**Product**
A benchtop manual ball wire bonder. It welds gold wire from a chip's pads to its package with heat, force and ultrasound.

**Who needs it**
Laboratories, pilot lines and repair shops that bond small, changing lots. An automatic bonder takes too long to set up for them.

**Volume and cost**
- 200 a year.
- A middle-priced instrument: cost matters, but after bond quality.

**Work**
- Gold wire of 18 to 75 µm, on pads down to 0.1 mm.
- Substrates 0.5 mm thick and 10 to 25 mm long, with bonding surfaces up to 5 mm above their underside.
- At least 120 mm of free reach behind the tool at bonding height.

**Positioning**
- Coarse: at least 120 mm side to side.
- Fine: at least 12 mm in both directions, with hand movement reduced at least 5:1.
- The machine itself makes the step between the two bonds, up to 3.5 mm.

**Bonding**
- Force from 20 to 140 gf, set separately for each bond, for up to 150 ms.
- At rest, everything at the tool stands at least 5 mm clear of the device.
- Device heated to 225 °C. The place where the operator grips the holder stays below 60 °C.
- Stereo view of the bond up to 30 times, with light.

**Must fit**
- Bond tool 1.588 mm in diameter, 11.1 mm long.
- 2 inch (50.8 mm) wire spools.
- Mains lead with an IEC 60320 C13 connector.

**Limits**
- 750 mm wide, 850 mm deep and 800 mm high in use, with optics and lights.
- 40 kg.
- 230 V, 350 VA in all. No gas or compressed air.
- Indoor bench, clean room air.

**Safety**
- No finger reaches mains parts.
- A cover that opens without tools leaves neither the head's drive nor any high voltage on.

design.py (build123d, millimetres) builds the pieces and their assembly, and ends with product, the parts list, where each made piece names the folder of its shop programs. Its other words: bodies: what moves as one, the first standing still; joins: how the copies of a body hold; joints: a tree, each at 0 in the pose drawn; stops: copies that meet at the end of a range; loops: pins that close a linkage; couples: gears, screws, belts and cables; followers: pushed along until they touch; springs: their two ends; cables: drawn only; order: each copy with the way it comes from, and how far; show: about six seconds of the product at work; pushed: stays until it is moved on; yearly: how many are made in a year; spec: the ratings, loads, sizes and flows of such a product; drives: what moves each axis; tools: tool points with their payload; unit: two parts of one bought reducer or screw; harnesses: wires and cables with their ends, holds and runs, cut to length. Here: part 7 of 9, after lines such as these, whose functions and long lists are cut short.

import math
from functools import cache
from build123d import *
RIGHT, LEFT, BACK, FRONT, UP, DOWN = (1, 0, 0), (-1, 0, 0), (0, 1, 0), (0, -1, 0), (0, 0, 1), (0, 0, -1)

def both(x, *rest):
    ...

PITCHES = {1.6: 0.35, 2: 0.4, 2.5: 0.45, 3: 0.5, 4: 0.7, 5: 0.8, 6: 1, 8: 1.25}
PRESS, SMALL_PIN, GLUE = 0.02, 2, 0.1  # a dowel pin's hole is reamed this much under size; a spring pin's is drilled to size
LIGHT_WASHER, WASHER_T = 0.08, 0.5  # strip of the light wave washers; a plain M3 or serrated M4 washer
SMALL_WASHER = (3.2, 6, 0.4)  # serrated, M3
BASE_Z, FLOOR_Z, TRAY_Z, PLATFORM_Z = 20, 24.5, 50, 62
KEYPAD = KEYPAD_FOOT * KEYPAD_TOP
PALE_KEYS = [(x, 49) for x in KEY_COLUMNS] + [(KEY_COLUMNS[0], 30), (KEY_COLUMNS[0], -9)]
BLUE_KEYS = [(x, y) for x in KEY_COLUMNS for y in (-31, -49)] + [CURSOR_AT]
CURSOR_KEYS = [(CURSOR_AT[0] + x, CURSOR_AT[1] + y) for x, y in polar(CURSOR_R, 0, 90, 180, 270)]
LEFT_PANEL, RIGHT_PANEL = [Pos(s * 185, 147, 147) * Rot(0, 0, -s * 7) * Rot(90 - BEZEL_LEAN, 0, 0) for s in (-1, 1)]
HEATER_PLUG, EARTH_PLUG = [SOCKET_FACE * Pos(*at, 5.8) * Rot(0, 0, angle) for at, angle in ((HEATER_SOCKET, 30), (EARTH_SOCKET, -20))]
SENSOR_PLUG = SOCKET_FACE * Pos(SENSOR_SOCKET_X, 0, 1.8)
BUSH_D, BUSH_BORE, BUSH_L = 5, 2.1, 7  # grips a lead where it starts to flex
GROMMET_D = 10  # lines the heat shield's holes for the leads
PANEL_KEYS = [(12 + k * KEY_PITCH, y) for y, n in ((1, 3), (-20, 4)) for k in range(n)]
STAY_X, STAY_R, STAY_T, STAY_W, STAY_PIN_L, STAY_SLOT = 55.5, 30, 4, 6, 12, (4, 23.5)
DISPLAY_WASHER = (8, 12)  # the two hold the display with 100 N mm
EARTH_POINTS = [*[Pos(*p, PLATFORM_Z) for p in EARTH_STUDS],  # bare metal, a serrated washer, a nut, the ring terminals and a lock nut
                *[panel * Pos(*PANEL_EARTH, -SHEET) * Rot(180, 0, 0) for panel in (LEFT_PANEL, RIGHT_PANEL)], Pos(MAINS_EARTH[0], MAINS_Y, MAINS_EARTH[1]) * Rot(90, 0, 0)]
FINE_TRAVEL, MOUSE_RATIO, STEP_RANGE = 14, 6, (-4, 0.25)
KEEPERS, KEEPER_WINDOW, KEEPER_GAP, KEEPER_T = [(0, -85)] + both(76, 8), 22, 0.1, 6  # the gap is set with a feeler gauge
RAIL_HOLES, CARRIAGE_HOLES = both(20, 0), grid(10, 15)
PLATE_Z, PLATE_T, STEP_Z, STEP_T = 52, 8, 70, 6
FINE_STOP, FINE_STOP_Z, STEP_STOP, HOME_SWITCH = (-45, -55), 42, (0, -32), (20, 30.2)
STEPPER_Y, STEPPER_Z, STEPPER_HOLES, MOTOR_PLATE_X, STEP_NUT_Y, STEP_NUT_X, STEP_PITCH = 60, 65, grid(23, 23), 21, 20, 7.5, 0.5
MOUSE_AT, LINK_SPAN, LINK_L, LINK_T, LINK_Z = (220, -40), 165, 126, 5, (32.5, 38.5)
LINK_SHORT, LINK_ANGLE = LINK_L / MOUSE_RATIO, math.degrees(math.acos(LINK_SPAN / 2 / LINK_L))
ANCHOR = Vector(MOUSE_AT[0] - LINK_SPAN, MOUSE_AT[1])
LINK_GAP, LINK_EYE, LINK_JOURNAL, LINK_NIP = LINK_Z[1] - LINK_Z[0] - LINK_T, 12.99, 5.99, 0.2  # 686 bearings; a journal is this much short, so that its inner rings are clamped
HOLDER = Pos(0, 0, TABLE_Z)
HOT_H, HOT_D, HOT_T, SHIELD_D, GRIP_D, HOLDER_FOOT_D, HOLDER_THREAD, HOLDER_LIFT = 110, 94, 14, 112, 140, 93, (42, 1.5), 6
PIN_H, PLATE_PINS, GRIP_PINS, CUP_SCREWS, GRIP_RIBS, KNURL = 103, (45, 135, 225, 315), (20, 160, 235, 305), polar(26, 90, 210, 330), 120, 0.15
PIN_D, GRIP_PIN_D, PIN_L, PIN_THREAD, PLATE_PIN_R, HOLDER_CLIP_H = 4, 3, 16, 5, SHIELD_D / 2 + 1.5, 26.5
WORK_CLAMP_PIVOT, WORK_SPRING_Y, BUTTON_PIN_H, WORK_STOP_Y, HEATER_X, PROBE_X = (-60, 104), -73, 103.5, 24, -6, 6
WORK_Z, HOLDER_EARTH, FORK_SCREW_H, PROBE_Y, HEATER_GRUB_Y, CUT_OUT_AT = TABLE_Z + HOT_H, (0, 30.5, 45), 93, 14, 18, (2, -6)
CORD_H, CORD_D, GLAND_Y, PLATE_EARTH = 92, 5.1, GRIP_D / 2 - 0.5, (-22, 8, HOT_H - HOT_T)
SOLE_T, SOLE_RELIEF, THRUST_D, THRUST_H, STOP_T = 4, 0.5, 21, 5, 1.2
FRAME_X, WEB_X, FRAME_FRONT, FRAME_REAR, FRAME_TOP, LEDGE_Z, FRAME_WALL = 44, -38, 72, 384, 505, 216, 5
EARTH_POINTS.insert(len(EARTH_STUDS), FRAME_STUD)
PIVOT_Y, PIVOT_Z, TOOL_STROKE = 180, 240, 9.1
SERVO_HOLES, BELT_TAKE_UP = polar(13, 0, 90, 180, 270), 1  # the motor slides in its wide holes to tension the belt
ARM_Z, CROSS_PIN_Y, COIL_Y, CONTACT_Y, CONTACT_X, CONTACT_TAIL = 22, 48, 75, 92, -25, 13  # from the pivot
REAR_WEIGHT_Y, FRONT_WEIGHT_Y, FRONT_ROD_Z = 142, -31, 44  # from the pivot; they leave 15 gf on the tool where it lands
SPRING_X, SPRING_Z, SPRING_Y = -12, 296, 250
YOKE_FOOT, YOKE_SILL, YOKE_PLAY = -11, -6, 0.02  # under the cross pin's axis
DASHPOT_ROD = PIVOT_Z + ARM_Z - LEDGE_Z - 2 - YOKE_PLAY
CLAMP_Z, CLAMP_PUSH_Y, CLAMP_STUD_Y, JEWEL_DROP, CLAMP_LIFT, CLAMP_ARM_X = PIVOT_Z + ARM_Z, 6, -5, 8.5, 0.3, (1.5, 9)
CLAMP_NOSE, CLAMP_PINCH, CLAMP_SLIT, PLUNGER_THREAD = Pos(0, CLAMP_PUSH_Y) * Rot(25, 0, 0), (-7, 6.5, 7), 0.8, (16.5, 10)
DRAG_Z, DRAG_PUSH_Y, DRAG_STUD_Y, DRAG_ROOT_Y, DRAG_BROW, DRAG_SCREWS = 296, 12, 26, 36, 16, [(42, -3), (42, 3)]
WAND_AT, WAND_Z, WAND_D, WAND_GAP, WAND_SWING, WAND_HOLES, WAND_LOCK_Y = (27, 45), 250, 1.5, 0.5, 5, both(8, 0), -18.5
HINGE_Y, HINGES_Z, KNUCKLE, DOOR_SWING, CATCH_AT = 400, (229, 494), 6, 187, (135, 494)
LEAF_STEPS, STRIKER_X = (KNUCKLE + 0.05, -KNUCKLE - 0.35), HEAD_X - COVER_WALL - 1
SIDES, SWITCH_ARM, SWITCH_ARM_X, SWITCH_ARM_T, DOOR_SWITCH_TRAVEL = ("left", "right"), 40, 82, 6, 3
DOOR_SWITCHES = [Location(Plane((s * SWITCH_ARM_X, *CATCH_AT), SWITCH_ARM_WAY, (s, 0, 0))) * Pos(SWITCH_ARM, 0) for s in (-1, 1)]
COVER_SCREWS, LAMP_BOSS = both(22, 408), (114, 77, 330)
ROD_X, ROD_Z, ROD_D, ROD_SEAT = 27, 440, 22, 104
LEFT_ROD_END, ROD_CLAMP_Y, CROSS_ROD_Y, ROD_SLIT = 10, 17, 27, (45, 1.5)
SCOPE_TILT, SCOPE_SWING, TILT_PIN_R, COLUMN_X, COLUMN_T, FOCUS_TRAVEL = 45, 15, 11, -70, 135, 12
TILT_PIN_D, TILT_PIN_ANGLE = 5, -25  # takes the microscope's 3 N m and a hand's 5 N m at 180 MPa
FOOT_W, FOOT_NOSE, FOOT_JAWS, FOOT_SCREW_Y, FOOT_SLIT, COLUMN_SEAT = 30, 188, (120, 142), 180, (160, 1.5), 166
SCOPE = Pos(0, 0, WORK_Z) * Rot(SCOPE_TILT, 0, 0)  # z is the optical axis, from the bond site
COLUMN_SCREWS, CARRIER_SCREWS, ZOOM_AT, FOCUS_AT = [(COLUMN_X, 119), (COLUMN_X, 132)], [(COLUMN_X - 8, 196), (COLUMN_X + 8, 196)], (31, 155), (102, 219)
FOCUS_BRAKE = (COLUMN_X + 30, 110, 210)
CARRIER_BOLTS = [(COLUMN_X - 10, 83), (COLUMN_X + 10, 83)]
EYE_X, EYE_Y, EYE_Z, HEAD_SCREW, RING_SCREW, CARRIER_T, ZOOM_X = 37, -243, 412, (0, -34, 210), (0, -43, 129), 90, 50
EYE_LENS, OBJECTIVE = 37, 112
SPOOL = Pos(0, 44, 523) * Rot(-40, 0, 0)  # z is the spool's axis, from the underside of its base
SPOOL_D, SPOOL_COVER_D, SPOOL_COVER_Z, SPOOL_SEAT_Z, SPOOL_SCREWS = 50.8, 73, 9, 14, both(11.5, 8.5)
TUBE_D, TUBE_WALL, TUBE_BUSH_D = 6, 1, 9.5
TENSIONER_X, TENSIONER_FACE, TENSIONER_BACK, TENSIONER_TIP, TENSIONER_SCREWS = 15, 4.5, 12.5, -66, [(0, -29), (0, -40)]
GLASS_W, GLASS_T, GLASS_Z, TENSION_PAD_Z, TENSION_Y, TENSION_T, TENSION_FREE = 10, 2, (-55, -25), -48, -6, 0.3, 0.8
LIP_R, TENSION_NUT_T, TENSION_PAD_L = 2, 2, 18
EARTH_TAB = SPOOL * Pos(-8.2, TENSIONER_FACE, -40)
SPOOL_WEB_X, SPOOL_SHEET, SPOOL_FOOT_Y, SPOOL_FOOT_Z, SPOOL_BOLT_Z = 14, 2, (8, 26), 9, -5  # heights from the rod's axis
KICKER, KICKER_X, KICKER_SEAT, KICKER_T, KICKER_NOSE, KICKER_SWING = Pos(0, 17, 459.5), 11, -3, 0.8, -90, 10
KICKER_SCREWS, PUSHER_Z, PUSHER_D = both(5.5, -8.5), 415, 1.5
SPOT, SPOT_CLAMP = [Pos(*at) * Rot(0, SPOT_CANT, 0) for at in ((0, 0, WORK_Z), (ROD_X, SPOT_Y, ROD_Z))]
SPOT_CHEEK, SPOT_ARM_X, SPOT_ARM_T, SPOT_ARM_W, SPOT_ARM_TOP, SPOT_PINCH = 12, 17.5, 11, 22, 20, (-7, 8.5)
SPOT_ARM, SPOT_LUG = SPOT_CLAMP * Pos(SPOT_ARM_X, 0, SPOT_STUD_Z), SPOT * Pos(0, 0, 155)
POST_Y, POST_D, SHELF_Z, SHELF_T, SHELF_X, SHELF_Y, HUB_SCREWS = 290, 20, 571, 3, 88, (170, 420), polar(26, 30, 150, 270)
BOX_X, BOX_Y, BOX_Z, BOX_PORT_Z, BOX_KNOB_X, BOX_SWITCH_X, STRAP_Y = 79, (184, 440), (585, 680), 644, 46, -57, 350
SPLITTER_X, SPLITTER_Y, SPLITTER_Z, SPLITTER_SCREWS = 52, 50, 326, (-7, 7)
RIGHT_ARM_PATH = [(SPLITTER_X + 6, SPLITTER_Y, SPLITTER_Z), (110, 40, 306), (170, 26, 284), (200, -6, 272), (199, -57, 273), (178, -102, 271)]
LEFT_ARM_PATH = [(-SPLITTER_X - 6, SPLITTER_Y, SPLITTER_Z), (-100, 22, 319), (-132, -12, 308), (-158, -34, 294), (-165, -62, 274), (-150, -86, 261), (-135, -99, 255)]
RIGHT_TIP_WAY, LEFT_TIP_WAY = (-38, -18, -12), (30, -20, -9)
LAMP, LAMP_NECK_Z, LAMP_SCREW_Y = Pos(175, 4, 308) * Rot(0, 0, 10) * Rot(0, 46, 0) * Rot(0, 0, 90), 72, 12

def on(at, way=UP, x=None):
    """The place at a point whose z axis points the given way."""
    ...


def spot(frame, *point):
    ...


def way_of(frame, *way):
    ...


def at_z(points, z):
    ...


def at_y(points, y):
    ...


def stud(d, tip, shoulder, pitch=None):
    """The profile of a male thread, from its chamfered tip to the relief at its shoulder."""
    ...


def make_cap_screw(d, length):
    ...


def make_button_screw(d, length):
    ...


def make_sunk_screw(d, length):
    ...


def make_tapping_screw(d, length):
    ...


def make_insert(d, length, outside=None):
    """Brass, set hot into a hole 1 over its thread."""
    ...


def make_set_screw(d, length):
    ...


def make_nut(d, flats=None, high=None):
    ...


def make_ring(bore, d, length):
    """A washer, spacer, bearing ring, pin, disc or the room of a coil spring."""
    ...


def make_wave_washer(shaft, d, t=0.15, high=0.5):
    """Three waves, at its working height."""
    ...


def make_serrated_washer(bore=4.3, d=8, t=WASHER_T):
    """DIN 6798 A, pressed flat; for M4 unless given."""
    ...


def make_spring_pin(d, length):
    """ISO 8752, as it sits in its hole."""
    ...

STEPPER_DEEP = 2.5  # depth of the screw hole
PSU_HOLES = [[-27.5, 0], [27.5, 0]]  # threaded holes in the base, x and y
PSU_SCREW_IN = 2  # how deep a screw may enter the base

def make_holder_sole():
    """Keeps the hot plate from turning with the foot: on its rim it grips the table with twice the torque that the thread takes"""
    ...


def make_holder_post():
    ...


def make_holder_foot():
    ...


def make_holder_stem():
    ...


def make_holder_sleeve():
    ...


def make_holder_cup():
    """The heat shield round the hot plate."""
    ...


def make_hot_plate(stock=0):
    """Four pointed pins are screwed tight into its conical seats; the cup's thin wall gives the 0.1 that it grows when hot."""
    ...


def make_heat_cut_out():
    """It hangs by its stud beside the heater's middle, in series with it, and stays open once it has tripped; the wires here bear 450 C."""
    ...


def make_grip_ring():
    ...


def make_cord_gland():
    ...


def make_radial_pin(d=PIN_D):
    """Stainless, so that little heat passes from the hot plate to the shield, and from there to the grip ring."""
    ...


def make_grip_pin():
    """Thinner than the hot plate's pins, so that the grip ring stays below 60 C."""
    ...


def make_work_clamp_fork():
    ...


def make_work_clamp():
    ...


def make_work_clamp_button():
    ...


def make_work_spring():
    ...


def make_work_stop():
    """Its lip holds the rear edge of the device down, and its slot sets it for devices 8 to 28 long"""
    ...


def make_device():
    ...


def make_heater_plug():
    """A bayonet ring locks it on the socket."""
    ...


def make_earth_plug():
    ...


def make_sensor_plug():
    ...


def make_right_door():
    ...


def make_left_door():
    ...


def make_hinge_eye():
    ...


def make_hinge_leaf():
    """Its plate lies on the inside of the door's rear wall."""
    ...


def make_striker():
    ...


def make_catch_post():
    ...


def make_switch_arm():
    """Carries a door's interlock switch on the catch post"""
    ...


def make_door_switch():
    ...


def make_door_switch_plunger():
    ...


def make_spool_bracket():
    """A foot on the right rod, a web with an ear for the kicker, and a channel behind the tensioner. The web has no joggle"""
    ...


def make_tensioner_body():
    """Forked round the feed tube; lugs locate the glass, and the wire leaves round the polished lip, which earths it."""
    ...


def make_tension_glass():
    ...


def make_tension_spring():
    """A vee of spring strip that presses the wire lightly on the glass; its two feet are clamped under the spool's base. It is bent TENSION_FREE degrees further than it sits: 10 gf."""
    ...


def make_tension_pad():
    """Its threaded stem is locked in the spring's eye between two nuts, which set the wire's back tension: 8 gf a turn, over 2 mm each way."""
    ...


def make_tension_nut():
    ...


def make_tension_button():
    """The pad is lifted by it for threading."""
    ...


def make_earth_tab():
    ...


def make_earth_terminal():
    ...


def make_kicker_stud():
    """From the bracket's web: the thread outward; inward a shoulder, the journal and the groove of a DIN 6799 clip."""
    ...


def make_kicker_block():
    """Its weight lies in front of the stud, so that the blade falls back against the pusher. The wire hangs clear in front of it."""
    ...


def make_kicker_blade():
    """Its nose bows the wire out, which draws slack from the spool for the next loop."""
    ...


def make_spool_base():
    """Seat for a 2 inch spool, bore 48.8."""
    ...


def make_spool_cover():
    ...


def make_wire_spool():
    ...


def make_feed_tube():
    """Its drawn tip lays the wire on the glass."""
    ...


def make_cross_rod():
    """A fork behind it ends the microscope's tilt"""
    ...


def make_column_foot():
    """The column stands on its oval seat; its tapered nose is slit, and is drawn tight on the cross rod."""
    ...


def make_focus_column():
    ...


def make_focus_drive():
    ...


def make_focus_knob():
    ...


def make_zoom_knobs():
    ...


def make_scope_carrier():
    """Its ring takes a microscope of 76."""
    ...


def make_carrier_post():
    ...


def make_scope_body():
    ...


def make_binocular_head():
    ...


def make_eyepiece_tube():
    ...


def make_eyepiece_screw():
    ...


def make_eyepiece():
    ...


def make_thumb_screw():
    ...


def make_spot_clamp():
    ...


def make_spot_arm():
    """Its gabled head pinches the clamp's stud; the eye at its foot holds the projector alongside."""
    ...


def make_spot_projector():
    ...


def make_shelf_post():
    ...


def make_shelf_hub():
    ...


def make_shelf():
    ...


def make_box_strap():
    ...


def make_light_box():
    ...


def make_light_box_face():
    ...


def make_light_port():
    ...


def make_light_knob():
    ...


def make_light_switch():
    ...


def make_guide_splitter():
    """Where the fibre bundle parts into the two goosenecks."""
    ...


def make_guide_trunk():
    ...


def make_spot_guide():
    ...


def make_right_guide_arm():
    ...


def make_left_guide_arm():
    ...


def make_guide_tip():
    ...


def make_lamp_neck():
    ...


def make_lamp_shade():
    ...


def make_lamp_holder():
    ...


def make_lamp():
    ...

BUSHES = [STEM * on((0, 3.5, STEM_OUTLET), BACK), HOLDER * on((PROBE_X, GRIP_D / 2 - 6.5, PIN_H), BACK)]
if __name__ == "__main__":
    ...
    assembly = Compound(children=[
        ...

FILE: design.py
        Pos(0, POST_Y, FRAME_TOP) * make_shelf_post(),  # Shelf post-1
        on((0, POST_Y, FRAME_TOP - 9), DOWN) * make_cap_screw(8, 20),  # Rod bolt-3
        *[Pos(0, HINGE_Y, z) * make_hinge_eye() for z in HINGES_Z],  # Hinge eye
        *[on((0, FRAME_REAR - FRAME_WALL, z), FRONT) * make_cap_screw(3, 12) for z in HINGES_Z],  # Hinge screw
        on((-FRAME_X, *CATCH_AT), LEFT) * make_catch_post(),  # Catch post-1
        on((-STRIKER_X, *CATCH_AT), RIGHT) * make_ring(0, 6, 3),  # Catch magnet-1
        Location() * make_left_door(),  # Left door-1
        on((-STRIKER_X, *CATCH_AT), LEFT) * make_striker(),  # Striker-1
        *[Pos(0, HINGE_Y, z + dz) * Rot(0, 180, 0) * make_hinge_leaf() for z, dz in zip(HINGES_Z, LEAF_STEPS)],  # Hinge leaf
        on((FRAME_X, *CATCH_AT), RIGHT) * make_catch_post(),  # Catch post-2
        on((STRIKER_X, *CATCH_AT), LEFT) * make_ring(0, 6, 3),  # Catch magnet-2
        Location() * make_right_door(),  # Right door-1
        on((STRIKER_X, *CATCH_AT), RIGHT) * make_striker(),  # Striker-2
        *[Pos(0, HINGE_Y, z + dz) * make_hinge_leaf() for z, dz in zip(HINGES_Z, LEAF_STEPS[::-1])],  # Hinge leaf
        *[Pos(0, HINGE_Y, z - 9) * make_ring(0, 3, 18) for z in HINGES_Z],  # Hinge pin
        *[place * make_switch_arm() for place in DOOR_SWITCHES],  # Switch arm
        *[place * on((-SWITCH_ARM - 11, 0, SWITCH_ARM_T / 2), LEFT) * make_set_screw(3, 6) for place in DOOR_SWITCHES],  # Switch arm grub
        *[place * make_door_switch() for place in DOOR_SWITCHES],  # Door switch
        *[place * make_door_switch_plunger() for place in DOOR_SWITCHES],  # Door switch plunger
        *[place * Pos(0, 0, SWITCH_ARM_T) * make_nut(12, 14, 3) for place in DOOR_SWITCHES],  # Panel nut
        # Spool and tensioner:
        Location() * make_spool_bracket(),  # Spool bracket-1
        *[on((ROD_X, y, ROD_Z + SPOOL_BOLT_Z), DOWN) * make_cap_screw(3, 16) for y in SPOOL_FOOT_Y],  # Spool bracket screw
        SPOOL * make_tensioner_body(),  # Tensioner body-1
        *[SPOOL * on(p, BACK) * make_button_screw(3, 6) for p in at_y(TENSIONER_SCREWS, TENSIONER_BACK + SPOOL_SHEET)],  # Tensioner screw
        SPOOL * Pos(0, TENSIONER_FACE) * Rot(90, 0, 0) * make_tension_glass(),  # Tension glass-1
        SPOOL * make_tension_spring(),  # Tension spring-1
        SPOOL * on((0, TENSIONER_FACE - GLASS_T, TENSION_PAD_Z), FRONT) * make_tension_pad(),  # Tension pad-1
        *[SPOOL * on((0, TENSION_Y + side * TENSION_T / 2, TENSION_PAD_Z), (0, side, 0)) * make_tension_nut() for side in (1, -1)],  # Tension nut
        SPOOL * on((0, TENSIONER_FACE - GLASS_T - TENSION_PAD_L + 3.5, TENSION_PAD_Z), FRONT) * make_tension_button(),  # Tension button-1
        EARTH_TAB * make_earth_tab(),  # Earth tab-1
        EARTH_TAB * on((0, -0.8, 0), FRONT) * make_cap_screw(2, 5),  # Tab screw-5
        EARTH_TAB * make_earth_terminal(),  # Earth terminal-1
        KICKER * on((SPOOL_WEB_X, 0, 0), LEFT) * make_kicker_stud(),  # Kicker stud-1
        KICKER * on((SPOOL_WEB_X + SPOOL_SHEET, 0, 0), RIGHT) * make_ring(3.2, 7, 0.5),  # Plain washer-5
        KICKER * on((SPOOL_WEB_X + SPOOL_SHEET + 0.5, 0, 0), RIGHT) * make_nut(3),  # Stud nut-9
        KICKER * make_kicker_block(),  # Kicker block-1
        KICKER * make_kicker_blade(),  # Kicker blade-1
        *[KICKER * on(p, BACK) * make_cap_screw(2, 4) for p in at_y(KICKER_SCREWS, KICKER_SEAT + KICKER_T)],  # Kicker screw
        KICKER * on((-KICKER_X - 0.25, 0, 0), LEFT) * make_ring(3.2, 7, 0.6),  # Kicker clip-1
        SPOOL * make_spool_base(),  # Spool base-1
        *[SPOOL * Pos(*p, 8) * make_cap_screw(3, 14) for p in SPOOL_SCREWS],  # Spool screw
        SPOOL * make_ring(TUBE_D, TUBE_BUSH_D, 8),  # Tube bush-1
        SPOOL * make_feed_tube(),  # Feed tube-1
        SPOOL * Pos(0, 0, SPOOL_SEAT_Z) * make_wire_spool(),  # Wire spool-1
        SPOOL * make_spool_cover(),  # Spool cover-1
        # Shelf, light box and light guides:
        Pos(0, POST_Y, SHELF_Z) * make_shelf_hub(),  # Shelf hub-1
        Pos(0, POST_Y, SHELF_Z) * make_shelf(),  # Shelf-1
        *[on((u, POST_Y + v, SHELF_Z + SHELF_T), UP) * make_button_screw(4, 8) for u, v in HUB_SCREWS],  # Button screw
        on((0, POST_Y + POST_D / 2 + 3.985, SHELF_Z - 18), BACK) * make_set_screw(4, 4),  # Hub grub-1
        Location() * make_light_box(),  # Light box-1
        Location() * make_light_box_face(),  # Light box face-1
        on((0, BOX_Y[0] + 1, BOX_PORT_Z), FRONT, RIGHT) * make_light_port(),  # Light port-1
        on((BOX_KNOB_X, BOX_Y[0] + 1, BOX_PORT_Z), FRONT) * make_light_knob(),  # Light knob-1
        on((BOX_SWITCH_X, BOX_Y[0] + 1, BOX_PORT_Z), FRONT, RIGHT) * make_light_switch(),  # Light switch-1
        Pos(0, STRAP_Y, SHELF_Z) * make_box_strap(),  # Box strap-1
        *[on(p, DOWN) * make_nut(4) for p in both(BOX_X + 2, STRAP_Y, SHELF_Z)],  # Plain nut
        Pos(0, SPLITTER_Y, SPLITTER_Z) * make_guide_splitter(),  # Guide splitter-1
        Location() * make_guide_trunk(),  # Guide trunk-1
        Location() * make_right_guide_arm(),  # Right guide arm-1
        Location() * make_left_guide_arm(),  # Left guide arm-1
        *[on(path[-1], way) * make_guide_tip() for path, way in ((RIGHT_ARM_PATH, RIGHT_TIP_WAY), (LEFT_ARM_PATH, LEFT_TIP_WAY))],  # Guide tip
        *[on((x, SPLITTER_Y - 7.5, SPLITTER_Z), FRONT) * make_cap_screw(4, 35) for x in SPLITTER_SCREWS],  # Splitter screw
        # Target spotlight:
        SPOT_CLAMP * make_spot_clamp(),  # Spot clamp-1
        SPOT_CLAMP * Pos(0, 0, 15.985) * make_cap_screw(5, 8),  # Spot clamp screw-1
        SPOT_ARM * make_spot_arm(),  # Spot arm-1
        SPOT * make_spot_projector(),  # Spot projector-1
        Location() * make_spot_guide(),  # Spot guide-1
        # Microscope:
        SCOPE * make_column_foot(),  # Column foot-1
        on((0, CROSS_ROD_Y, ROD_Z), RIGHT, BACK) * Rot(0, 0, TILT_PIN_ANGLE + SCOPE_SWING / 2) * make_cross_rod(),  # Cross rod-1
        SCOPE * make_focus_column(),  # Focus column-1
        SCOPE * make_focus_drive(),  # Focus drive-1
        SCOPE * on((COLUMN_X - 30, *FOCUS_AT), LEFT) * make_focus_knob(),  # Focus knob-1
        *[on(spot(SCOPE, *p, COLUMN_SEAT - 10), way_of(SCOPE, *DOWN)) * make_cap_screw(5, 20) for p in COLUMN_SCREWS],  # Column screw
        SCOPE * Pos(COLUMN_X, FOOT_SCREW_Y, FOOT_JAWS[1]) * make_cap_screw(5, 20),  # Column screw-3
        SCOPE * make_scope_carrier(),  # Scope carrier-1
        SCOPE * make_carrier_post(),  # Carrier post-1
        *[SCOPE * on((*p, 129), DOWN) * make_cap_screw(5, 16) for p in CARRIER_BOLTS],  # Carrier bolt
        *[on(spot(SCOPE, *p), way_of(SCOPE, *FRONT)) * make_cap_screw(5, 22) for p in at_y(CARRIER_SCREWS, CARRIER_T - 14)],  # Carrier screw
        on((ROD_D / 2 - ROD_X, CROSS_ROD_Y, ROD_Z), RIGHT) * make_ring(9, 18.5, 1.1),  # Shaft clip-1
        on((-ROD_X, ROD_CLAMP_Y, ROD_Z + 7), UP) * make_cap_screw(4, 16),  # Tilt clamp screw-1
        SPOT_ARM * on((SPOT_ARM_T / 2, *SPOT_PINCH), FRONT) * make_cap_screw(4, 16),  # Tilt clamp screw-2
        SCOPE * make_scope_body(),  # Scope body-1
        SCOPE * Pos(0, *ZOOM_AT) * make_zoom_knobs(),  # Zoom knobs-1
        SCOPE * make_binocular_head(),  # Binocular head-1
        *[on(p, FRONT, RIGHT) * make_eyepiece_tube() for p in both(EYE_X, EYE_Y, EYE_Z)],  # Eyepiece tube
        *[on(p, way) * make_eyepiece_screw() for p, way in zip(both(EYE_X, EYE_Y + 6, EYE_Z), (DOWN, (1, 0, 0.6)))],  # Eyepiece screw
        *[on(p, FRONT) * make_eyepiece() for p in both(EYE_X, EYE_Y, EYE_Z)],  # Eyepiece
        *[on(p, FRONT) * make_ring(0, 23, 1.5) for p in both(EYE_X, EYE_Y - EYE_LENS, EYE_Z)],  # Eye lens
        SCOPE * Pos(0, 0, OBJECTIVE - 2) * make_ring(0, 51, 2),  # Objective lens-1
        SCOPE * on(RING_SCREW, FRONT) * make_thumb_screw(),  # Ring screw-1
        SCOPE * on(HEAD_SCREW, FRONT) * make_thumb_screw(),  # Thumb screw-1
        SPOT_LUG * on((12.985, 0, 0), RIGHT) * make_thumb_screw(),  # Thumb screw-2
        SCOPE * on(FOCUS_BRAKE, RIGHT) * make_thumb_screw(),  # Thumb screw-3
        # Area lamp:
        Location() * make_lamp_neck(),  # Lamp neck-1
        LAMP * make_lamp_shade(),  # Lamp shade-1
        LAMP * on((23, 0, LAMP_NECK_Z), RIGHT) * make_insert(10, 9, 13),  # Large insert-3
        LAMP * on((0, 0, 56), DOWN, RIGHT) * make_lamp_holder(),  # Lamp holder-1
        *[on(spot(LAMP, 0, y, 54), way_of(LAMP, *DOWN)) * make_tapping_screw(2.9, 9.5) for y in (-LAMP_SCREW_Y, LAMP_SCREW_Y)],  # Lamp screw
        LAMP * on((0, 0, 47), DOWN, RIGHT) * make_lamp(),  # Lamp-1
        # Workholder:
        HOLDER * make_holder_sole(),  # Holder sole-1
        HOLDER * make_holder_post(),  # Holder post-1
        on(spot(HOLDER, 0, 0, SOLE_RELIEF), DOWN) * make_sunk_screw(4, 12),  # Sunk screw-4
        HOLDER * Pos(0, 0, SOLE_T) * make_ring(12, THRUST_D - 0.2, THRUST_H / 2),  # Thrust bearing lower-1
        HOLDER * Pos(0, 0, SOLE_T + THRUST_H / 2) * make_ring(12.2, THRUST_D, THRUST_H / 2),  # Thrust bearing upper-1
        HOLDER * make_holder_foot(),  # Holder foot-1
        HOLDER * make_holder_stem(),  # Holder stem-1
        HOLDER * Pos(0, 0, HOLDER_CLIP_H - 0.5) * make_wave_washer(12, 18, LIGHT_WASHER),  # Foot washer-1
        HOLDER * Pos(0, 0, HOLDER_CLIP_H) * make_ring(9, 18.5, 1.1),  # Shaft clip-2
        HOLDER * make_holder_sleeve(),  # Holder sleeve-1
        HOLDER * Pos(0, 0, 60 + HOLDER_LIFT) * make_ring(4.3, 16, 1.5),  # Holder washer-1
        on(spot(HOLDER, 0, 0, 61.5 + HOLDER_LIFT), UP) * make_button_screw(4, 8),  # Button screw-5
        on(spot(HOLDER, 0, -31, 32), FRONT) * make_set_screw(4, 10),  # Lock grub-2
        HOLDER * on(HOLDER_EARTH, BACK) * make_serrated_washer(*SMALL_WASHER),  # Small earth washer-2
        HOLDER * on(HOLDER_EARTH, BACK) * Pos(0, 0, SMALL_WASHER[2]) * make_button_screw(3, 6),  # Earth screw-2
        HOLDER * make_holder_cup(),  # Holder cup-1
        *[HOLDER * Pos(*p, 64) * make_serrated_washer() for p in CUP_SCREWS],  # Earth washer
        *[HOLDER * Pos(*p, 64 + WASHER_T) * make_cap_screw(4, 12) for p in CUP_SCREWS],  # Cup screw
        HOLDER * make_hot_plate(),  # Hot plate-1
        HOLDER * on((HEATER_X, -22, PIN_H), BACK) * make_ring(0, 6.46, 60),  # Heater-1
        HOLDER * on((PROBE_X, PROBE_Y, PIN_H), BACK) * make_ring(0, 2.96, 35),  # Thermocouple-1
        *[on(spot(HOLDER, x, HEATER_GRUB_Y, PIN_H - r - 3), DOWN) * make_set_screw(3, 3) for x, r in ((HEATER_X, 3.23), (PROBE_X, 1.48))],  # Heater grub
        HOLDER * on((*CUT_OUT_AT, HOT_H - HOT_T), DOWN, LEFT) * make_heat_cut_out(),  # Heat cut out-1
        HOLDER * on(PLATE_EARTH, DOWN) * make_serrated_washer(),  # Earth washer-14
        HOLDER * on(PLATE_EARTH, DOWN) * Pos(0, 0, WASHER_T) * make_cap_screw(4, 6),  # Plate earth screw-1
        *[HOLDER * Rot(0, 0, a) * on((PLATE_PIN_R, 0, PIN_H), RIGHT) * make_radial_pin() for a in PLATE_PINS],  # Plate pin
        HOLDER * make_grip_ring(),  # Grip ring-1
        *[HOLDER * Rot(0, 0, a) * on((GRIP_D / 2 - 2, 0, PIN_H), RIGHT) * make_grip_pin() for a in GRIP_PINS],  # Grip pin
        HOLDER * make_work_clamp_fork(),  # Work clamp fork-1
        HOLDER * make_work_clamp(),  # Work clamp-1
        *[HOLDER * on((-7, *at), RIGHT) * make_spring_pin(SMALL_PIN, 14) for at in (WORK_CLAMP_PIVOT, (WORK_SPRING_Y, BUTTON_PIN_H))],  # Work clamp pin
        on(spot(HOLDER, 0, WORK_CLAMP_PIVOT[0] - 4, FORK_SCREW_H), FRONT) * make_button_screw(3, 12),  # Fork screw-1
        HOLDER * Pos(0, WORK_SPRING_Y, 0) * make_work_clamp_button(),  # Work clamp button-1
        HOLDER * Pos(0, WORK_SPRING_Y, 86) * make_work_spring(),  # Work spring-1
        HOLDER * Pos(0, WORK_STOP_Y, HOT_H) * make_work_stop(),  # Work stop-1
        on(spot(HOLDER, 0, WORK_STOP_Y, HOT_H + STOP_T), UP) * make_button_screw(3, 6),  # Work stop screw-1
        HOLDER * Pos(0, 0, HOT_H) * make_device(),  # Device-1
        HEATER_PLUG * make_heater_plug(),  # Heater plug-1
        EARTH_PLUG * make_earth_plug(),  # Earth plug-1
        SENSOR_PLUG * make_sensor_plug(),  # Sensor plug-1
        *[place * make_ring(BUSH_BORE, BUSH_D, BUSH_L) for place in BUSHES],  # Cable bush

        *[HOLDER * on((x, SHIELD_D / 2 - 4, z), BACK) * make_ring(8, GROMMET_D, 5) for x, z in ((0, CORD_H), (PROBE_X, PIN_H))],  # Shield grommet
        HOLDER * on((0, GLAND_Y, CORD_H), BACK, RIGHT) * make_cord_gland(),  # Cord gland-1
    ])


# ---------------------------------------------------------------- product

BEIGE = "#c6c2b6 paint"
COVER, PRINTED_COVER, BEIGE_SHEET, BEIGE_ALUMINIUM = ("ABS V0", BEIGE), ("PA12", BEIGE), ("steel DC01", BEIGE), ("aluminium 6061-T6", BEIGE)
GREY_CASTING, BLACK_CASTING, PANEL_SHEET = ("aluminium A356", BEIGE), ("aluminium A356", "black paint"), ("steel DC01", "zinc steel")
ALUMINIUM, BLACK_ALUMINIUM, GREY_ALUMINIUM = [("aluminium 6061-T6", finish) for finish in ("aluminium", "#1e1f22 anodised aluminium", "#41454b anodised aluminium")]
STAINLESS, STAINLESS_SHEET, SPRING_STRIP = [(grade, "stainless steel") for grade in ("stainless steel 303", "stainless steel 304", "stainless spring steel 301")]
HARD_STEEL, SHAFT_STEEL, SPRING = ("tool steel O1", "ground steel"), ("stainless steel 303", "ground steel"), ("stainless steel 304", "stainless steel")
ZINC_STEEL, ZINC_TURNED, BRASS = ("mild steel S235", "zinc steel"), ("free-cutting steel 11SMnPb30", "zinc steel"), ("brass C360", "brass")
ACETAL, BLACK_PRINT, PALE_KEY = ("acetal (POM)", "white plastic"), ("PA12", "black plastic"), ("PP", "#7fbdb5 plastic")
BOARD, WINDING, OVERLAY, PLAIN_ABS = ("FR4", "green"), ("copper winding", "copper"), ("PET", "#454542 plastic"), ("ABS V0", "#c6c2b6 plastic")


def made(folder, material, finish, **more):
    return {"folder": folder, "material": material, "finish": finish, **more}


def bought(name, material, finish, grams, **more):
    return {"bought": name, "material": material, "finish": finish, "grams": grams, **more}


def spring_pin(d, length):
    return bought(f"slotted spring pin ISO 8752 {d} x {length}, heavy duty", "spring steel", "oiled spring steel", round(0.0037 * d * d * length, 2))


def wave_washer(shaft, d, newtons, t=0.15):
    return bought(f"wave spring washer {shaft} x {d} x {t}, for {shaft} mm shaft, {newtons} N", "spring steel", "bright steel", round(0.006 * t * (d * d - shaft * shaft), 2), flexible=True)


def tapped(d, spots, way, depth, pitch=None, male=False):
    return [{"male": male, "d": d, "pitch": pitch or PITCHES[d], "from": at, "to": tuple(Vector(at) + Vector(way) * depth)} for at in spots]


def threaded(d, start, end, pitch=None):
    return tapped(d, [(0, 0, start)], UP, end - start, pitch, male=True)


def stud_thread(d, tip, shoulder, pitch=None):
    return threaded(d, tip, stud(d, tip, shoulder, pitch)[2][1], pitch)


def copies(piece, first, last):
    return [f"{piece}-{k}" for k in range(first, last + 1)]


def joined(names, to, how):
    return [[name, to, how] for name in names]


def joint(name, kind, fixed, moves, at, axis, span=None, **more):
    return {"name": name, "type": kind, "on": fixed, "moves": moves, "at": tuple(at), "axis": axis, **({"range": span} if span else {}), **more}


def stop(name, at, *between):
    return {"joint": name, "at": at, "between": between}


def put(names, way=None, travel=None, **more):
    return {"put": names, **({"from": way, "travel": travel} if way else {}), **more}


def link_pivot(k):
    return [f"Link {name}-{k}" for name in ("bearing inner", "shim", "washer", "pin")]


def link_steps(link):
    """A link of the pantograph gets its bearings."""
    return {"group": link.lower(), "steps": [put([f"{link}-1"]), *[put([f"Link bearing inner-{k}", f"Link bearing outer-{k}"], UP, 8) for k in LINK_EYES[link]]]}


def earth_stud_steps(k):
    """The stud of a steel panel is pressed in, and gets its washer and first nut."""
    place = EARTH_POINTS[k + 4]
    return [put([f"Panel earth stud-{k}"], way_of(place, *DOWN), 14), put([f"Earth washer-{k + 5}"], way_of(place, *UP), 12), put([f"Earth nut-{k + 5}"], way_of(place, *UP), 12)]


NECK_THREADS = tapped(10, [LAMP_BOSS], LEFT, 8, 1, True) + tapped(10, [spot(LAMP, 23, 0, LAMP_NECK_Z)], way_of(LAMP, *LEFT), 8, 1, True)
MICROSCOPE = "stereo zoom microscope 6.3x to 40x, 45 degree binocular, 100 mm working distance"
DOOR_SWITCH = "door interlock switch M12 x 1, sprung plunger, 2 poles normally open, 3 A 30 V DC"
LINK_EYES = {"Anchor link": [1], "Long link": [6], "Mouse link": [3, 4], "Short link": [2, 5]}
FINE = FINE_TRAVEL / 2
KEY_PLACES = [KEYPAD * Pos(*p, -5) for p in PALE_KEYS + BLUE_KEYS + CURSOR_KEYS] + [RIGHT_PANEL * Pos(*p, -5) for p in PANEL_KEYS]
KEY_CAPS = (copies("Key cap", 1, len(PALE_KEYS)) + copies("Blue key cap", 1, len(BLUE_KEYS)) + copies("Cursor key", 1, len(CURSOR_KEYS))
            + copies("Key cap", len(PALE_KEYS) + 1, len(PALE_KEYS + PANEL_KEYS)))
FOOT_TURN = HOLDER_LIFT / HOLDER_THREAD[1] * 360

product = {
    "name": "Manual ball wire bonder",
    "yearly": 200,
    "pieces": {
        "Base": made("base", *GREY_CASTING, threads=tapped(4, at_z([ANCHOR], BASE_Z), UP, 11.5)),
        "Service blank": made("service_blank", "acrylic", "#4a3a40 clear plastic"),
        "Foot": bought("rubber foot 25 x 20, screw hole M5, 14 kg", "rubber", "black rubber", 9),
        "Foot screw": {"bought": "ISO4762 M5x16"},
        "Lower race": made("lower_race", *HARD_STEEL),
        "Ball cage": made("ball_cage", *ACETAL),
        "Race ball": {"bought": "BALL 6"},
        "Keeper stud": {"bought": "ROD M6x40"},
        "Keeper nut": {"bought": "ISO4032 M6"},
        "Keeper": made("keeper", *BRASS, threads=tapped(6, [(0, 0, 0)], UP, KEEPER_T)),
        "Fine stop pin": {"bought": "ISO2338 6x32"},
        "Link bearing inner": {"bought": "BEARING 686"},
        "Link bearing outer": {"bought": "BEARING 686"},
        "Link shim": bought("shim ring 6 x 8 x 1", "steel", "steel", 0.17),
        "Link washer": bought("wave spring washer 8.6 x 13 x 0.1, for bearing preload, free height 1.5, 10 N at 1.0", "spring steel", "bright steel", 0.06, flexible=True),
        "Anchor link": made("anchor_link", *ZINC_STEEL, threads=tapped(4, [(LINK_SHORT, 0, 0), (LINK_L, 0, 0)], UP, LINK_T)),
        "Link pin": made("link_pin", *STAINLESS, threads=stud_thread(4, -LINK_T, LINK_NIP)),
        "Long link": made("long_link", *ZINC_STEEL, threads=tapped(4, [(LINK_L - LINK_SHORT, 0, 0)], UP, LINK_T)),
        "Mouse link": made("mouse_link", *ZINC_STEEL),
        "Swivel stop pin": spring_pin(SMALL_PIN, 12),
        "Short link": made("short_link", *ZINC_STEEL),
        "Manipulator plate": made("manipulator_plate", *ALUMINIUM),
        "Upper race": made("upper_race", *HARD_STEEL),
        "Tracer pin": made("tracer_pin", *STAINLESS),
        "Button screw": {"bought": "ISO7380 M4x8"},
        "Lock grub": {"bought": "ISO4026 M4x10"},
        "Step stop pin": {"bought": "ISO2338 4x24"},
        "Rail": bought("profile rail and carriage miniature 9, standard, 60 long, 1.86 kN", "bearing steel", "ground steel", 23),
        "Carriage": bought("profile rail and carriage miniature 9, standard, 60 long, 1.86 kN", "bearing steel", "ground steel", 16, threads=tapped(3, at_z(CARRIAGE_HOLES, 10), DOWN, 3)),
        "Slide screw": {"bought": "ISO4762 M3x8"},
        "Cross plate": made("cross_plate", *SPRING_STRIP),
        "Cross block": made("cross_block", *ALUMINIUM),
        "Cross screw": {"bought": "ISO4762 M3x6"},
        "Stepper caps": bought("NEMA stepper motor 11, 28 x 32, round shaft 5, 0.06 N m", "die-cast aluminium", "aluminium", 19.2, threads=tapped(2.5, at_z(STEPPER_HOLES, 0), DOWN, STEPPER_DEEP)),
        "Stepper stator": bought("NEMA stepper motor 11, 28 x 32, round shaft 5, 0.06 N m", "laminated steel", "black paint", 87.3),
        "Stepper leads": bought("NEMA stepper motor 11, 28 x 32, round shaft 5, 0.06 N m", "copper wire in pvc", "red plastic", 0.16, flexible=True),
        "Stepper shaft": bought("NEMA stepper motor 11, 28 x 32, round shaft 5, 0.06 N m", "stainless steel 303", "ground steel", 3.5),
        "Motor plate": made("motor_plate", *ALUMINIUM, threads=tapped(5, [(HOME_SWITCH[0], 0, STEP_Z + STEP_T / 2 - STEPPER_Z)], FRONT, 4, 0.5)),
        "Stepper screw": {"bought": "ISO4762 M2.5x6"},
        "Step screw": made("step_screw", *STAINLESS, threads=stud_thread(5, 51, 25, STEP_PITCH)),
        "Step screw grub": {"bought": "ISO4026 M3x3"},
        "Step nut": made("step_nut", *BRASS, threads=tapped(5, [(0, -6, 0)], BACK, 12, STEP_PITCH)),
        "Home sensor": bought("inductive proximity switch M5 x 0.5, 1.5 mm, 24 V", "stainless steel", "stainless steel", 6, threads=threaded(5, 0, 36, 0.5)),
        "Home sensor nut": {"bought": "ISO4035 M5x0.5"},
        "Step spring pin": {"bought": "ISO2338 3x40"},
        "Step spring": made("step_spring", *SPRING),
        "Motor screw": {"bought": "ISO4762 M3x10"},
        "Step plate": made("step_plate", *ALUMINIUM),
        "Home flag": made("home_flag", *PANEL_SHEET),
        "Tab screw": {"bought": "ISO4762 M2x5"},
        "Table post": made("table_post", *ALUMINIUM),
        "Table post screw": {"bought": "ISO4762 M4x14"},
        "Step nut screw": {"bought": "ISO4762 M3x12"},
        "Head frame": made("head_frame", *BLACK_CASTING, threads=tapped(5, [(FRAME_X - 12, *CATCH_AT), (-FRAME_X, *CATCH_AT)], RIGHT, 12) + tapped(4, [(-21, SPRING_Y, SPRING_Z)], LEFT, 10)),
        "Bearing inner": {"bought": "BEARING 688"},
        "Bearing outer": {"bought": "BEARING 688"},
        "Cam spacer": made("cam_spacer", *BRASS),
        "Cam sleeve": made("cam_sleeve", *ALUMINIUM),
        "Cam shaft": made("cam_shaft", *SHAFT_STEEL),
        "Axle spacer": made("axle_spacer", *BRASS),
        "Cam pulley": bought("timing pulley GT2, 60 teeth, 6 mm belt, bore 8", "aluminium 6061", "aluminium", 32, threads=tapped(4, [(0, 4, 3.5)], BACK, 6)),
        "Cam grub": {"bought": "ISO4026 M4x5"},
        "Servo case": bought("DC servo gear motor 24 V 15 W, 32 x 98, 10:1, with tachometer, 450 rpm, 0.15 N m", "steel", "black paint", 300, threads=tapped(3, at_z(SERVO_HOLES, 0), DOWN, 6)),
        "Servo shaft": bought("DC servo gear motor 24 V 15 W, 32 x 98, 10:1, with tachometer, 450 rpm, 0.15 N m", "steel", "steel", 7),
        "Plain washer": {"bought": "ISO7089 M3"},
        "Servo pulley": bought("timing pulley GT2, 20 teeth, 6 mm belt, bore 5", "aluminium 6061", "aluminium", 6, threads=tapped(3, [(0, 2.5, 3.5)], BACK, 5.5)),
        "Shaft grub": {"bought": "ISO4026 M3x5"},
        "Belt": bought("timing belt round-tooth 2 mm, 6 wide, endless, 280 long, 140 teeth", "rubber", "black rubber", 2, flexible=True),
        "Pivot axle": made("pivot_axle", *SHAFT_STEEL),
        "Height link": made("height_link", *BLACK_ALUMINIUM, threads=tapped(4, [(CONTACT_X - 4, 0, SPRING_Z - PIVOT_Z)], RIGHT, 8) + tapped(4, [(CONTACT_X, CONTACT_Y, 32)], UP, 10)),
        "Link sleeve": made("link_sleeve", *ALUMINIUM),
        "Link spacer": made("link_spacer", *BRASS),
        "Follower shim": bought("shim ring 4 x 6.5 x 1", "steel", "steel", 0.2),
        "Follower inner": {"bought": "BEARING 624"},
        "Follower outer": {"bought": "BEARING 624"},
        "Follower screw": {"bought": "ISO4762 M4x14"},
        "Spring post": made("spring_post", *STAINLESS, threads=stud_thread(4, -7, 0)),
        "Contact screw": made("contact_screw", "brass C360", "gold", threads=threaded(4, 0, -21.4)),
        "Plain nut": {"bought": "ISO4032 M4"},
        "Height cam": made("height_cam", "alloy steel 42CrMo4", "ground steel"),
        "Return spring": made("return_spring", *SPRING),
        "Sensor block": made("sensor_block", *BLACK_ALUMINIUM),
        "Height sensor": bought("LVDT displacement sensor 10 x 50, sprung push rod, +-2.5 mm", "stainless steel", "stainless steel", 20),
        "Sensor rod": bought("LVDT displacement sensor 10 x 50, sprung push rod, +-2.5 mm", "stainless steel", "stainless steel", 2),
        "Small grub": {"bought": "ISO4026 M3x4"},
        "Stop screw": {"bought": "ISO4026 M4x25"},
        "Sensor screw": {"bought": "ISO4762 M3x12"},
        "Bonding lever": made("bonding_lever", *BLACK_ALUMINIUM, threads=tapped(5, [(0, -20, FRONT_ROD_Z)], BACK, 10) + tapped(5, [(0, 112, ARM_Z)], FRONT, 12)),
        "Lever sleeve": made("lever_sleeve", *ALUMINIUM),
        "Lever spacer": made("lever_spacer", *BRASS),
        "Cross pin": {"bought": "ISO2338 4x32"},
        "Contact bush": made("contact_bush", "PEEK", "#b9a88a plastic"),
        "Contact pin": made("contact_pin", "brass C360", "gold"),
        "Weight rod": {"bought": "ROD M5x70"},
        "Counterweight": made("counterweight", *BRASS),
        "Weight nut": {"bought": "ISO4032 M5"},
        "Coil former": made("coil_former", *BLACK_ALUMINIUM),
        "Force coil": made("force_coil", *WINDING),
        "Coil screw": {"bought": "ISO4762 M3x20"},
        "Horn": made("horn", "aluminium 7075-T6", "polished aluminium"),
        "Barrel": made("barrel", "aluminium 7075-T6", "aluminium"),
        "Stack sleeve": made("stack_sleeve", "PTFE", "white plastic"),
        "Piezo ring": bought("piezoceramic ring PZT-8, 12.7 x 5.1 x 2.3", "ceramic", "dark grey ceramic", 1.9),
        "Electrode": made("electrode", "copper", "copper"),
        "Back mass": made("back_mass", *STAINLESS),
        "Stack screw": {"bought": "ISO4762 M4x25"},
        "Capillary": bought("bonding capillary 1.588 x 11.1, toughened alumina", "ceramic", "white ceramic", 0.06),
        "Tool screw": {"bought": "ISO4762 M1.6x3"},
        "U bolt": made("u_bolt", *STAINLESS_SHEET),
        "Saddle nut": {"bought": "ISO4032 M3"},
        "Levelling screw": {"bought": "ISO4026 M3x20"},
        "Clamp arm": made("clamp_arm", *BLACK_ALUMINIUM, threads=tapped(2, [(-11, CLAMP_STUD_Y, 0)], RIGHT, 8)),
        "Clamp arm screw": {"bought": "ISO4762 M3x12"},
        "Clamp solenoid": bought("tubular push solenoid 11 x 26, 60 ohm, 24 V", "steel", "blackened steel", 13, threads=threaded(6, 0, 6)),
        "Clamp plunger": bought("tubular push solenoid 11 x 26, 60 ohm, 24 V", "steel", "steel", 2, threads=threaded(2, *PLUNGER_THREAD)),
        "Fixed jaw": made("fixed_jaw", *STAINLESS_SHEET),
        "Clamp stud": made("clamp_stud", *STAINLESS, threads=stud_thread(2, -8, 0) + threaded(3, 21, 12.5)),
        "Jewel": bought("sapphire pad 2.5 x 0.5, polished", "sapphire", "clear", 0.01),
        "Moving jaw": made("moving_jaw", *STAINLESS_SHEET),
        "Jaw nut": {"bought": "ISO4032 M2"},
        "Clamp spring": made("clamp_spring", *SPRING),
        "Force nut": made("force_nut", *STAINLESS, threads=tapped(3, [(0, 0, 0)], UP, 4)),
        "Kicker pusher": made("kicker_pusher", *STAINLESS_SHEET),
        "Preload washer": wave_washer(8, 14, 30),
        "Pivot cheek": made("pivot_cheek", *BLACK_ALUMINIUM),
        "Bracket screw": {"bought": "ISO4762 M4x16"},
        "Magnet pot": made("magnet_pot", *ZINC_TURNED),
        "Force magnet": {"bought": "MAGNET 18x8"},
        "Pole piece": made("pole_piece", *ZINC_TURNED),
        "Pot screw": {"bought": "ISO4762 M3x10"},
        "Dashpot": bought("air dashpot 15 x 32, glass cylinder, graphite piston, needle valve, damping both ways, rod M3", "borosilicate glass 3.3", "black plastic", 9, threads=tapped(4, [(0, 0, 0)], UP, 5.5)),
        "Dashpot piston": bought("air dashpot 15 x 32, glass cylinder, graphite piston, needle valve, damping both ways, rod M3", "graphite", "steel", 3, threads=threaded(3, DASHPOT_ROD, DASHPOT_ROD - 12)),
        "Dashpot yoke": made("dashpot_yoke", *BLACK_ALUMINIUM, threads=tapped(3, [(0, 0, YOKE_FOOT)], UP, YOKE_SILL - YOKE_FOOT)),
        "Dashpot screw": {"bought": "ISO4762 M4x12"},
        "Lifter shaft": made("lifter_shaft", *STAINLESS),
        "Lifter collar": made("lifter_collar", *STAINLESS_SHEET),
        "Lifter block": made("lifter_block", *BLACK_ALUMINIUM),
        "Lifter stop pin": {"bought": "ISO2338 3x12"},
        "Lifter washer": wave_washer(6, 12, 25),
        "Lifter cam": made("lifter_cam", *ACETAL),
        "Lifter grub": {"bought": "ISO4026 M4x6"},
        "Lifter screw": {"bought": "ISO4762 M4x30"},
        "Head bracket": made("head_bracket", *BLACK_ALUMINIUM, threads=tapped(2, [(-11, DRAG_STUD_Y, 0)], RIGHT, 10.5)),
        "Drag solenoid": bought("tubular push solenoid 11 x 26, 212 ohm, 24 V", "steel", "brass", 13, threads=threaded(6, 0, 6)),
        "Drag plunger": bought("tubular push solenoid 11 x 26, 212 ohm, 24 V", "steel", "steel", 2),
        "Drag pad": made("drag_pad", *STAINLESS),
        "Drag leaf": made("drag_leaf", *SPRING_STRIP, flexible=True),
        "Wire guide": made("wire_guide", *STAINLESS_SHEET),
        "Wire eyelet": bought("flanged alumina wire guide eyelet 3 x 2.5, bore 1, polished", "ceramic", "white ceramic", 0.1),
        "Leaf screw": {"bought": "ISO4762 M2x6"},
        "Wand solenoid": bought("rotary solenoid 25 x 18, 24 V 5 W, 25 degrees, with return spring", "steel", "zinc steel", 45, threads=tapped(3, at_z(WAND_HOLES, 0), DOWN, 6)),
        "Wand shaft": bought("rotary solenoid 25 x 18, 24 V 5 W, 25 degrees, with return spring", "steel", "steel", 6),
        "Wand arm": made("wand_arm", "PEEK", "black plastic"),
        "Wand chuck": made("wand_chuck", *STAINLESS),
        "Wand stop pin": {"bought": "ISO2338 4x50"},
        "Wand": made("wand", *STAINLESS_SHEET),
        "Wand screw": {"bought": "ISO4762 M3x10"},
        "Spark generator": bought("negative high-voltage spark module, 24 V in, 2.5 kV 20 mA pulsed, shielded", "steel", "zinc steel", 350),
        "Unit screw": {"bought": "ISO4762 M4x8"},
        "Frame bolt": {"bought": "ISO4762 M8x25"},
        "Transformer": bought("mains transformer EI 84, 80 VA, 100 to 240 V, secondaries 2 x 18 V 1.8 A and 12 V 1 A", "steel", "dark grey paint", 1800),
        "Spark supply": bought("enclosed power supply 24 V 25 W, 1.1 A, 78 x 51 x 28", "aluminium", "aluminium", 170, threads=tapped(3, at_z(PSU_HOLES, 0), UP, PSU_SCREW_IN)),
        "Supply terminal cover": bought("enclosed power supply 24 V 25 W, 1.1 A, 78 x 51 x 28", "pc", "clear", 1),
        "Supply screw": {"bought": "ISO4762 M3x6"},
        "Relay base": bought("solid state relay 10 A, 24 to 380 V AC, control 3 to 32 V DC", "aluminium", "aluminium", 20.5),
        "Heater relay": bought("solid state relay 10 A, 24 to 380 V AC, control 3 to 32 V DC", "white plastic, potted", "white plastic", 75),
        "Relay terminals": bought("solid state relay 10 A, 24 to 380 V AC, control 3 to 32 V DC", "brass, nickel plated", "nickel", 7.6),
        "Relay lamp": bought("solid state relay 10 A, 24 to 380 V AC, control 3 to 32 V DC", "clear red plastic", "red plastic", 0.01),
        "Earth stud": {"bought": "ISO4762 M4x16"},
        "Earth nut": {"bought": "ISO4032 M4"},
        "Earth lock nut": {"bought": "ISO10511 M4"},
        "Earth washer": bought("serrated lock washer DIN 6798 A 4.3", "stainless steel", "stainless steel", 0.15),
        "Small earth washer": bought("serrated lock washer DIN 6798 A 3.2", "stainless steel", "stainless steel", 0.06),
        "Panel earth stud": {"bought": "STUD M4x12"},
        "Tie mount": bought("self-adhesive cable tie mount 12.5 x 12.5, nylon", "pa66", "white plastic", 0.4),
        "Cable bush": bought("silicone cable bush 5 x 7, bore 2", "silicone", "black rubber", 0.1),
        "Shield grommet": bought("silicone grommet 10 x 5, bore 8", "silicone", "black rubber", 0.2),
        "Mains grommet": bought("rubber grommet for a 22 mm hole, 22 x 18, 5 mm panel", "rubber", "black rubber", 2.4),
        "Board standoff": bought("male-female hexagon standoff M3 x 10 + 6, 5.5 across flats, brass", "brass", "nickel", 2.23, threads=threaded(3, -0.75, -6) + tapped(3, [(0, 0, 10)], DOWN, 6)),
        "Mother board": made("mother_board", *BOARD),
        "Board screw": {"bought": "ISO7380 M3x6"},
        "Interface board": made("interface_board", *BOARD),
        "Driver board": made("driver_board", *BOARD),
        "Board tray": made("board_tray", "aluminium 5052-H32", BEIGE),
        "Clinch standoff": {"bought": "STANDOFF M3x8"},
        "Card guide": made("card_guide", *BLACK_PRINT),
        "Board runner": made("board_runner", *BLACK_PRINT),
        "Tray nut": {"bought": "CLINCH M3"},
        "Logic board": made("logic_board", *BOARD),
        "Tray screw": {"bought": "ISO7380 M4x10"},
        "Tray cover": made("tray_cover", *BEIGE_SHEET),
        "Rear screw": {"bought": "ISO7380 M3x6"},
        "Mains panel": made("mains_panel", "steel DC01", "black paint"),
        "Rating plate": made("rating_plate", "aluminium 5052-H32", "aluminium"),
        "Mains cover": made("mains_cover", *PANEL_SHEET),
        "Mains inlet": bought("IEC appliance inlet C14, 10 A, screwed, 4.8 mm tabs", "pa6", "black plastic", 12),
        "Plug clip": bought("plug retaining clip for IEC inlet C14, wire bail, 40 mm screw pitch", "stainless steel", "stainless steel", 2),
        "Fuse holder": bought("panel fuse holder 5 x 20, 250 V, with slow fuse", "pa66", "black plastic", 8, threads=threaded(12, 0, -10, 1)),
        "Panel nut": bought("panel nut M12 x 1, 14 across flats", "brass", "nickel", 1.4, threads=tapped(12, [(0, 0, 0)], UP, 3, 1)),
        "Hood stud": {"bought": "ROD M6x20"},
        "Hood post": made("hood_post", *ALUMINIUM),
        "Deck": made("deck", *COVER),
        "Deck boss": made("deck_boss", *PLAIN_ABS),
        "Wing boss": made("wing_boss", *PLAIN_ABS),
        "Deck insert": {"bought": "INSERT M5x10"},
        "Mouse pad": made("mouse_pad", "ABS", "black plastic"),
        "Shutter guide": made("shutter_guide", "ABS", "black plastic"),
        "Shutter post": made("shutter_post", "ABS", "black plastic"),
        "Mouse shutter": made("mouse_shutter", "acetal (POM)", "black plastic"),
        "Bulkhead": made("bulkhead", *PLAIN_ABS),
        "Keypad plate": made("keypad_plate", *PANEL_SHEET),
        "Keypad overlay": made("keypad_overlay", *OVERLAY),
        "Key cap": made("key_cap", *PALE_KEY),
        "Blue key cap": made("key_cap", "PP", "#3f73ad plastic"),
        "Cursor key": made("cursor_key", *PALE_KEY),
        "Keypad board": made("keypad_board", *BOARD),
        "Keypad switch": bought("tactile switch 6 x 6 x 7, 1.6 N", "pa66", "black plastic", 0.25),
        "Key stem": bought("tactile switch 6 x 6 x 7, 1.6 N", "pa66", "black plastic", 0.06),
        "Keypad pod": made("keypad_pod", *PRINTED_COVER),
        "Keypad insert": {"bought": "INSERT M3x4"},
        "Keypad screw": {"bought": "ISO7380 M3x8"},
        "Deck screw": {"bought": "ISO4762 M5x20"},
        "Bezel": made("bezel", *COVER),
        "Bezel block": made("bezel_block", *PLAIN_ABS),
        "Bezel insert": {"bought": "INSERT M4x8"},
        "Left panel": made("left_panel", *PANEL_SHEET),
        "Panel stud": {"bought": "STUD M3x10"},
        "Left overlay": made("left_overlay", *OVERLAY),
        "Power switch": bought("lit rocker switch 32 x 25, cut-out 30.2 x 22.2, 2-pole, 16 A, 230 V", "pa66", "black plastic", 12),
        "Power rocker": bought("lit rocker switch 32 x 25, cut-out 30.2 x 22.2, 2-pole, 16 A, 230 V", "pc", "#a81c28 plastic", 4),
        "Display case": made("display_case", *PRINTED_COVER),
        "Display face": made("display_face", "PET", "#4b4b49 plastic"),
        "LCD module": bought("character LCD module 2004, 20 x 4, 98 x 60, 5 V, I2C", "soda-lime glass", "#4f8a68 plastic", 70),
        "LCD screw": {"bought": "TAPPING 2.2x6.5"},
        "Display lug": made("display_lug", *PRINTED_COVER),
        "Display pin": spring_pin(3, 16),
        "Display washer": wave_washer(*DISPLAY_WASHER, 60),
        "Lug screw": {"bought": "TAPPING 2.9x6.5"},
        "Stay pin": spring_pin(SMALL_PIN, STAY_PIN_L),
        "Stud nut": {"bought": "ISO4032 M3"},
        "Right panel": made("right_panel", *PANEL_SHEET),
        "Right overlay": made("right_overlay", *OVERLAY),
        "Temperature controller": bought("panel temperature controller 1/32 DIN, type K, 230 V, 12 V output for SSR", "pc", "black plastic", 110),
        "Controller window": bought("panel temperature controller 1/32 DIN, type K, 230 V, 12 V output for SSR", "pc", "#4a1020 plastic", 1),
        "Panel board": made("panel_board", *BOARD),
        "Panel switch": bought("tactile switch 6 x 6 x 7, 1.6 N", "pa66", "black plastic", 0.25),
        "Panel lamp": bought("green indicator diode 3 mm on a 5 mm spacer, 2 V 10 mA", "epoxy", "#55605a plastic", 0.13),
        "Sensor socket": bought("miniature thermocouple panel socket, type K, snap-in", "pa66", "black plastic", 5),
        "Heater socket": bought("circular panel socket M12 x 1, 2 poles and leading earth, 250 V 4 A", "pa66", "black plastic", 8, threads=threaded(12, 0, -14, 1)),
        "Earth socket": bought("earthing socket 4 mm, M7 x 0.75", "brass", "black plastic", 3, threads=threaded(7, 0, -14, 0.75)),
        "Small panel nut": bought("panel nut M7 x 0.75, 10 across flats", "brass", "nickel", 0.6, threads=tapped(7, [(0, 0, 0)], UP, 2, 0.75)),
        "Bezel screw": {"bought": "ISO7380 M4x12"},
        "Hood": made("hood", *COVER),
        "Hood sill": made("hood_sill", *PLAIN_ABS),
        "Hood ledge": made("hood_ledge", *PLAIN_ABS),
        "Hood boss": made("hood_boss", *PLAIN_ABS),
        "Hood screw": {"bought": "ISO7380 M4x12"},
        "Work table": made("work_table", "stainless steel 430", "#77726c steel"),
        "Sunk screw": {"bought": "ISO10642 M4x12"},
        "Mouse puck": made("mouse_puck", "ABS", BEIGE),
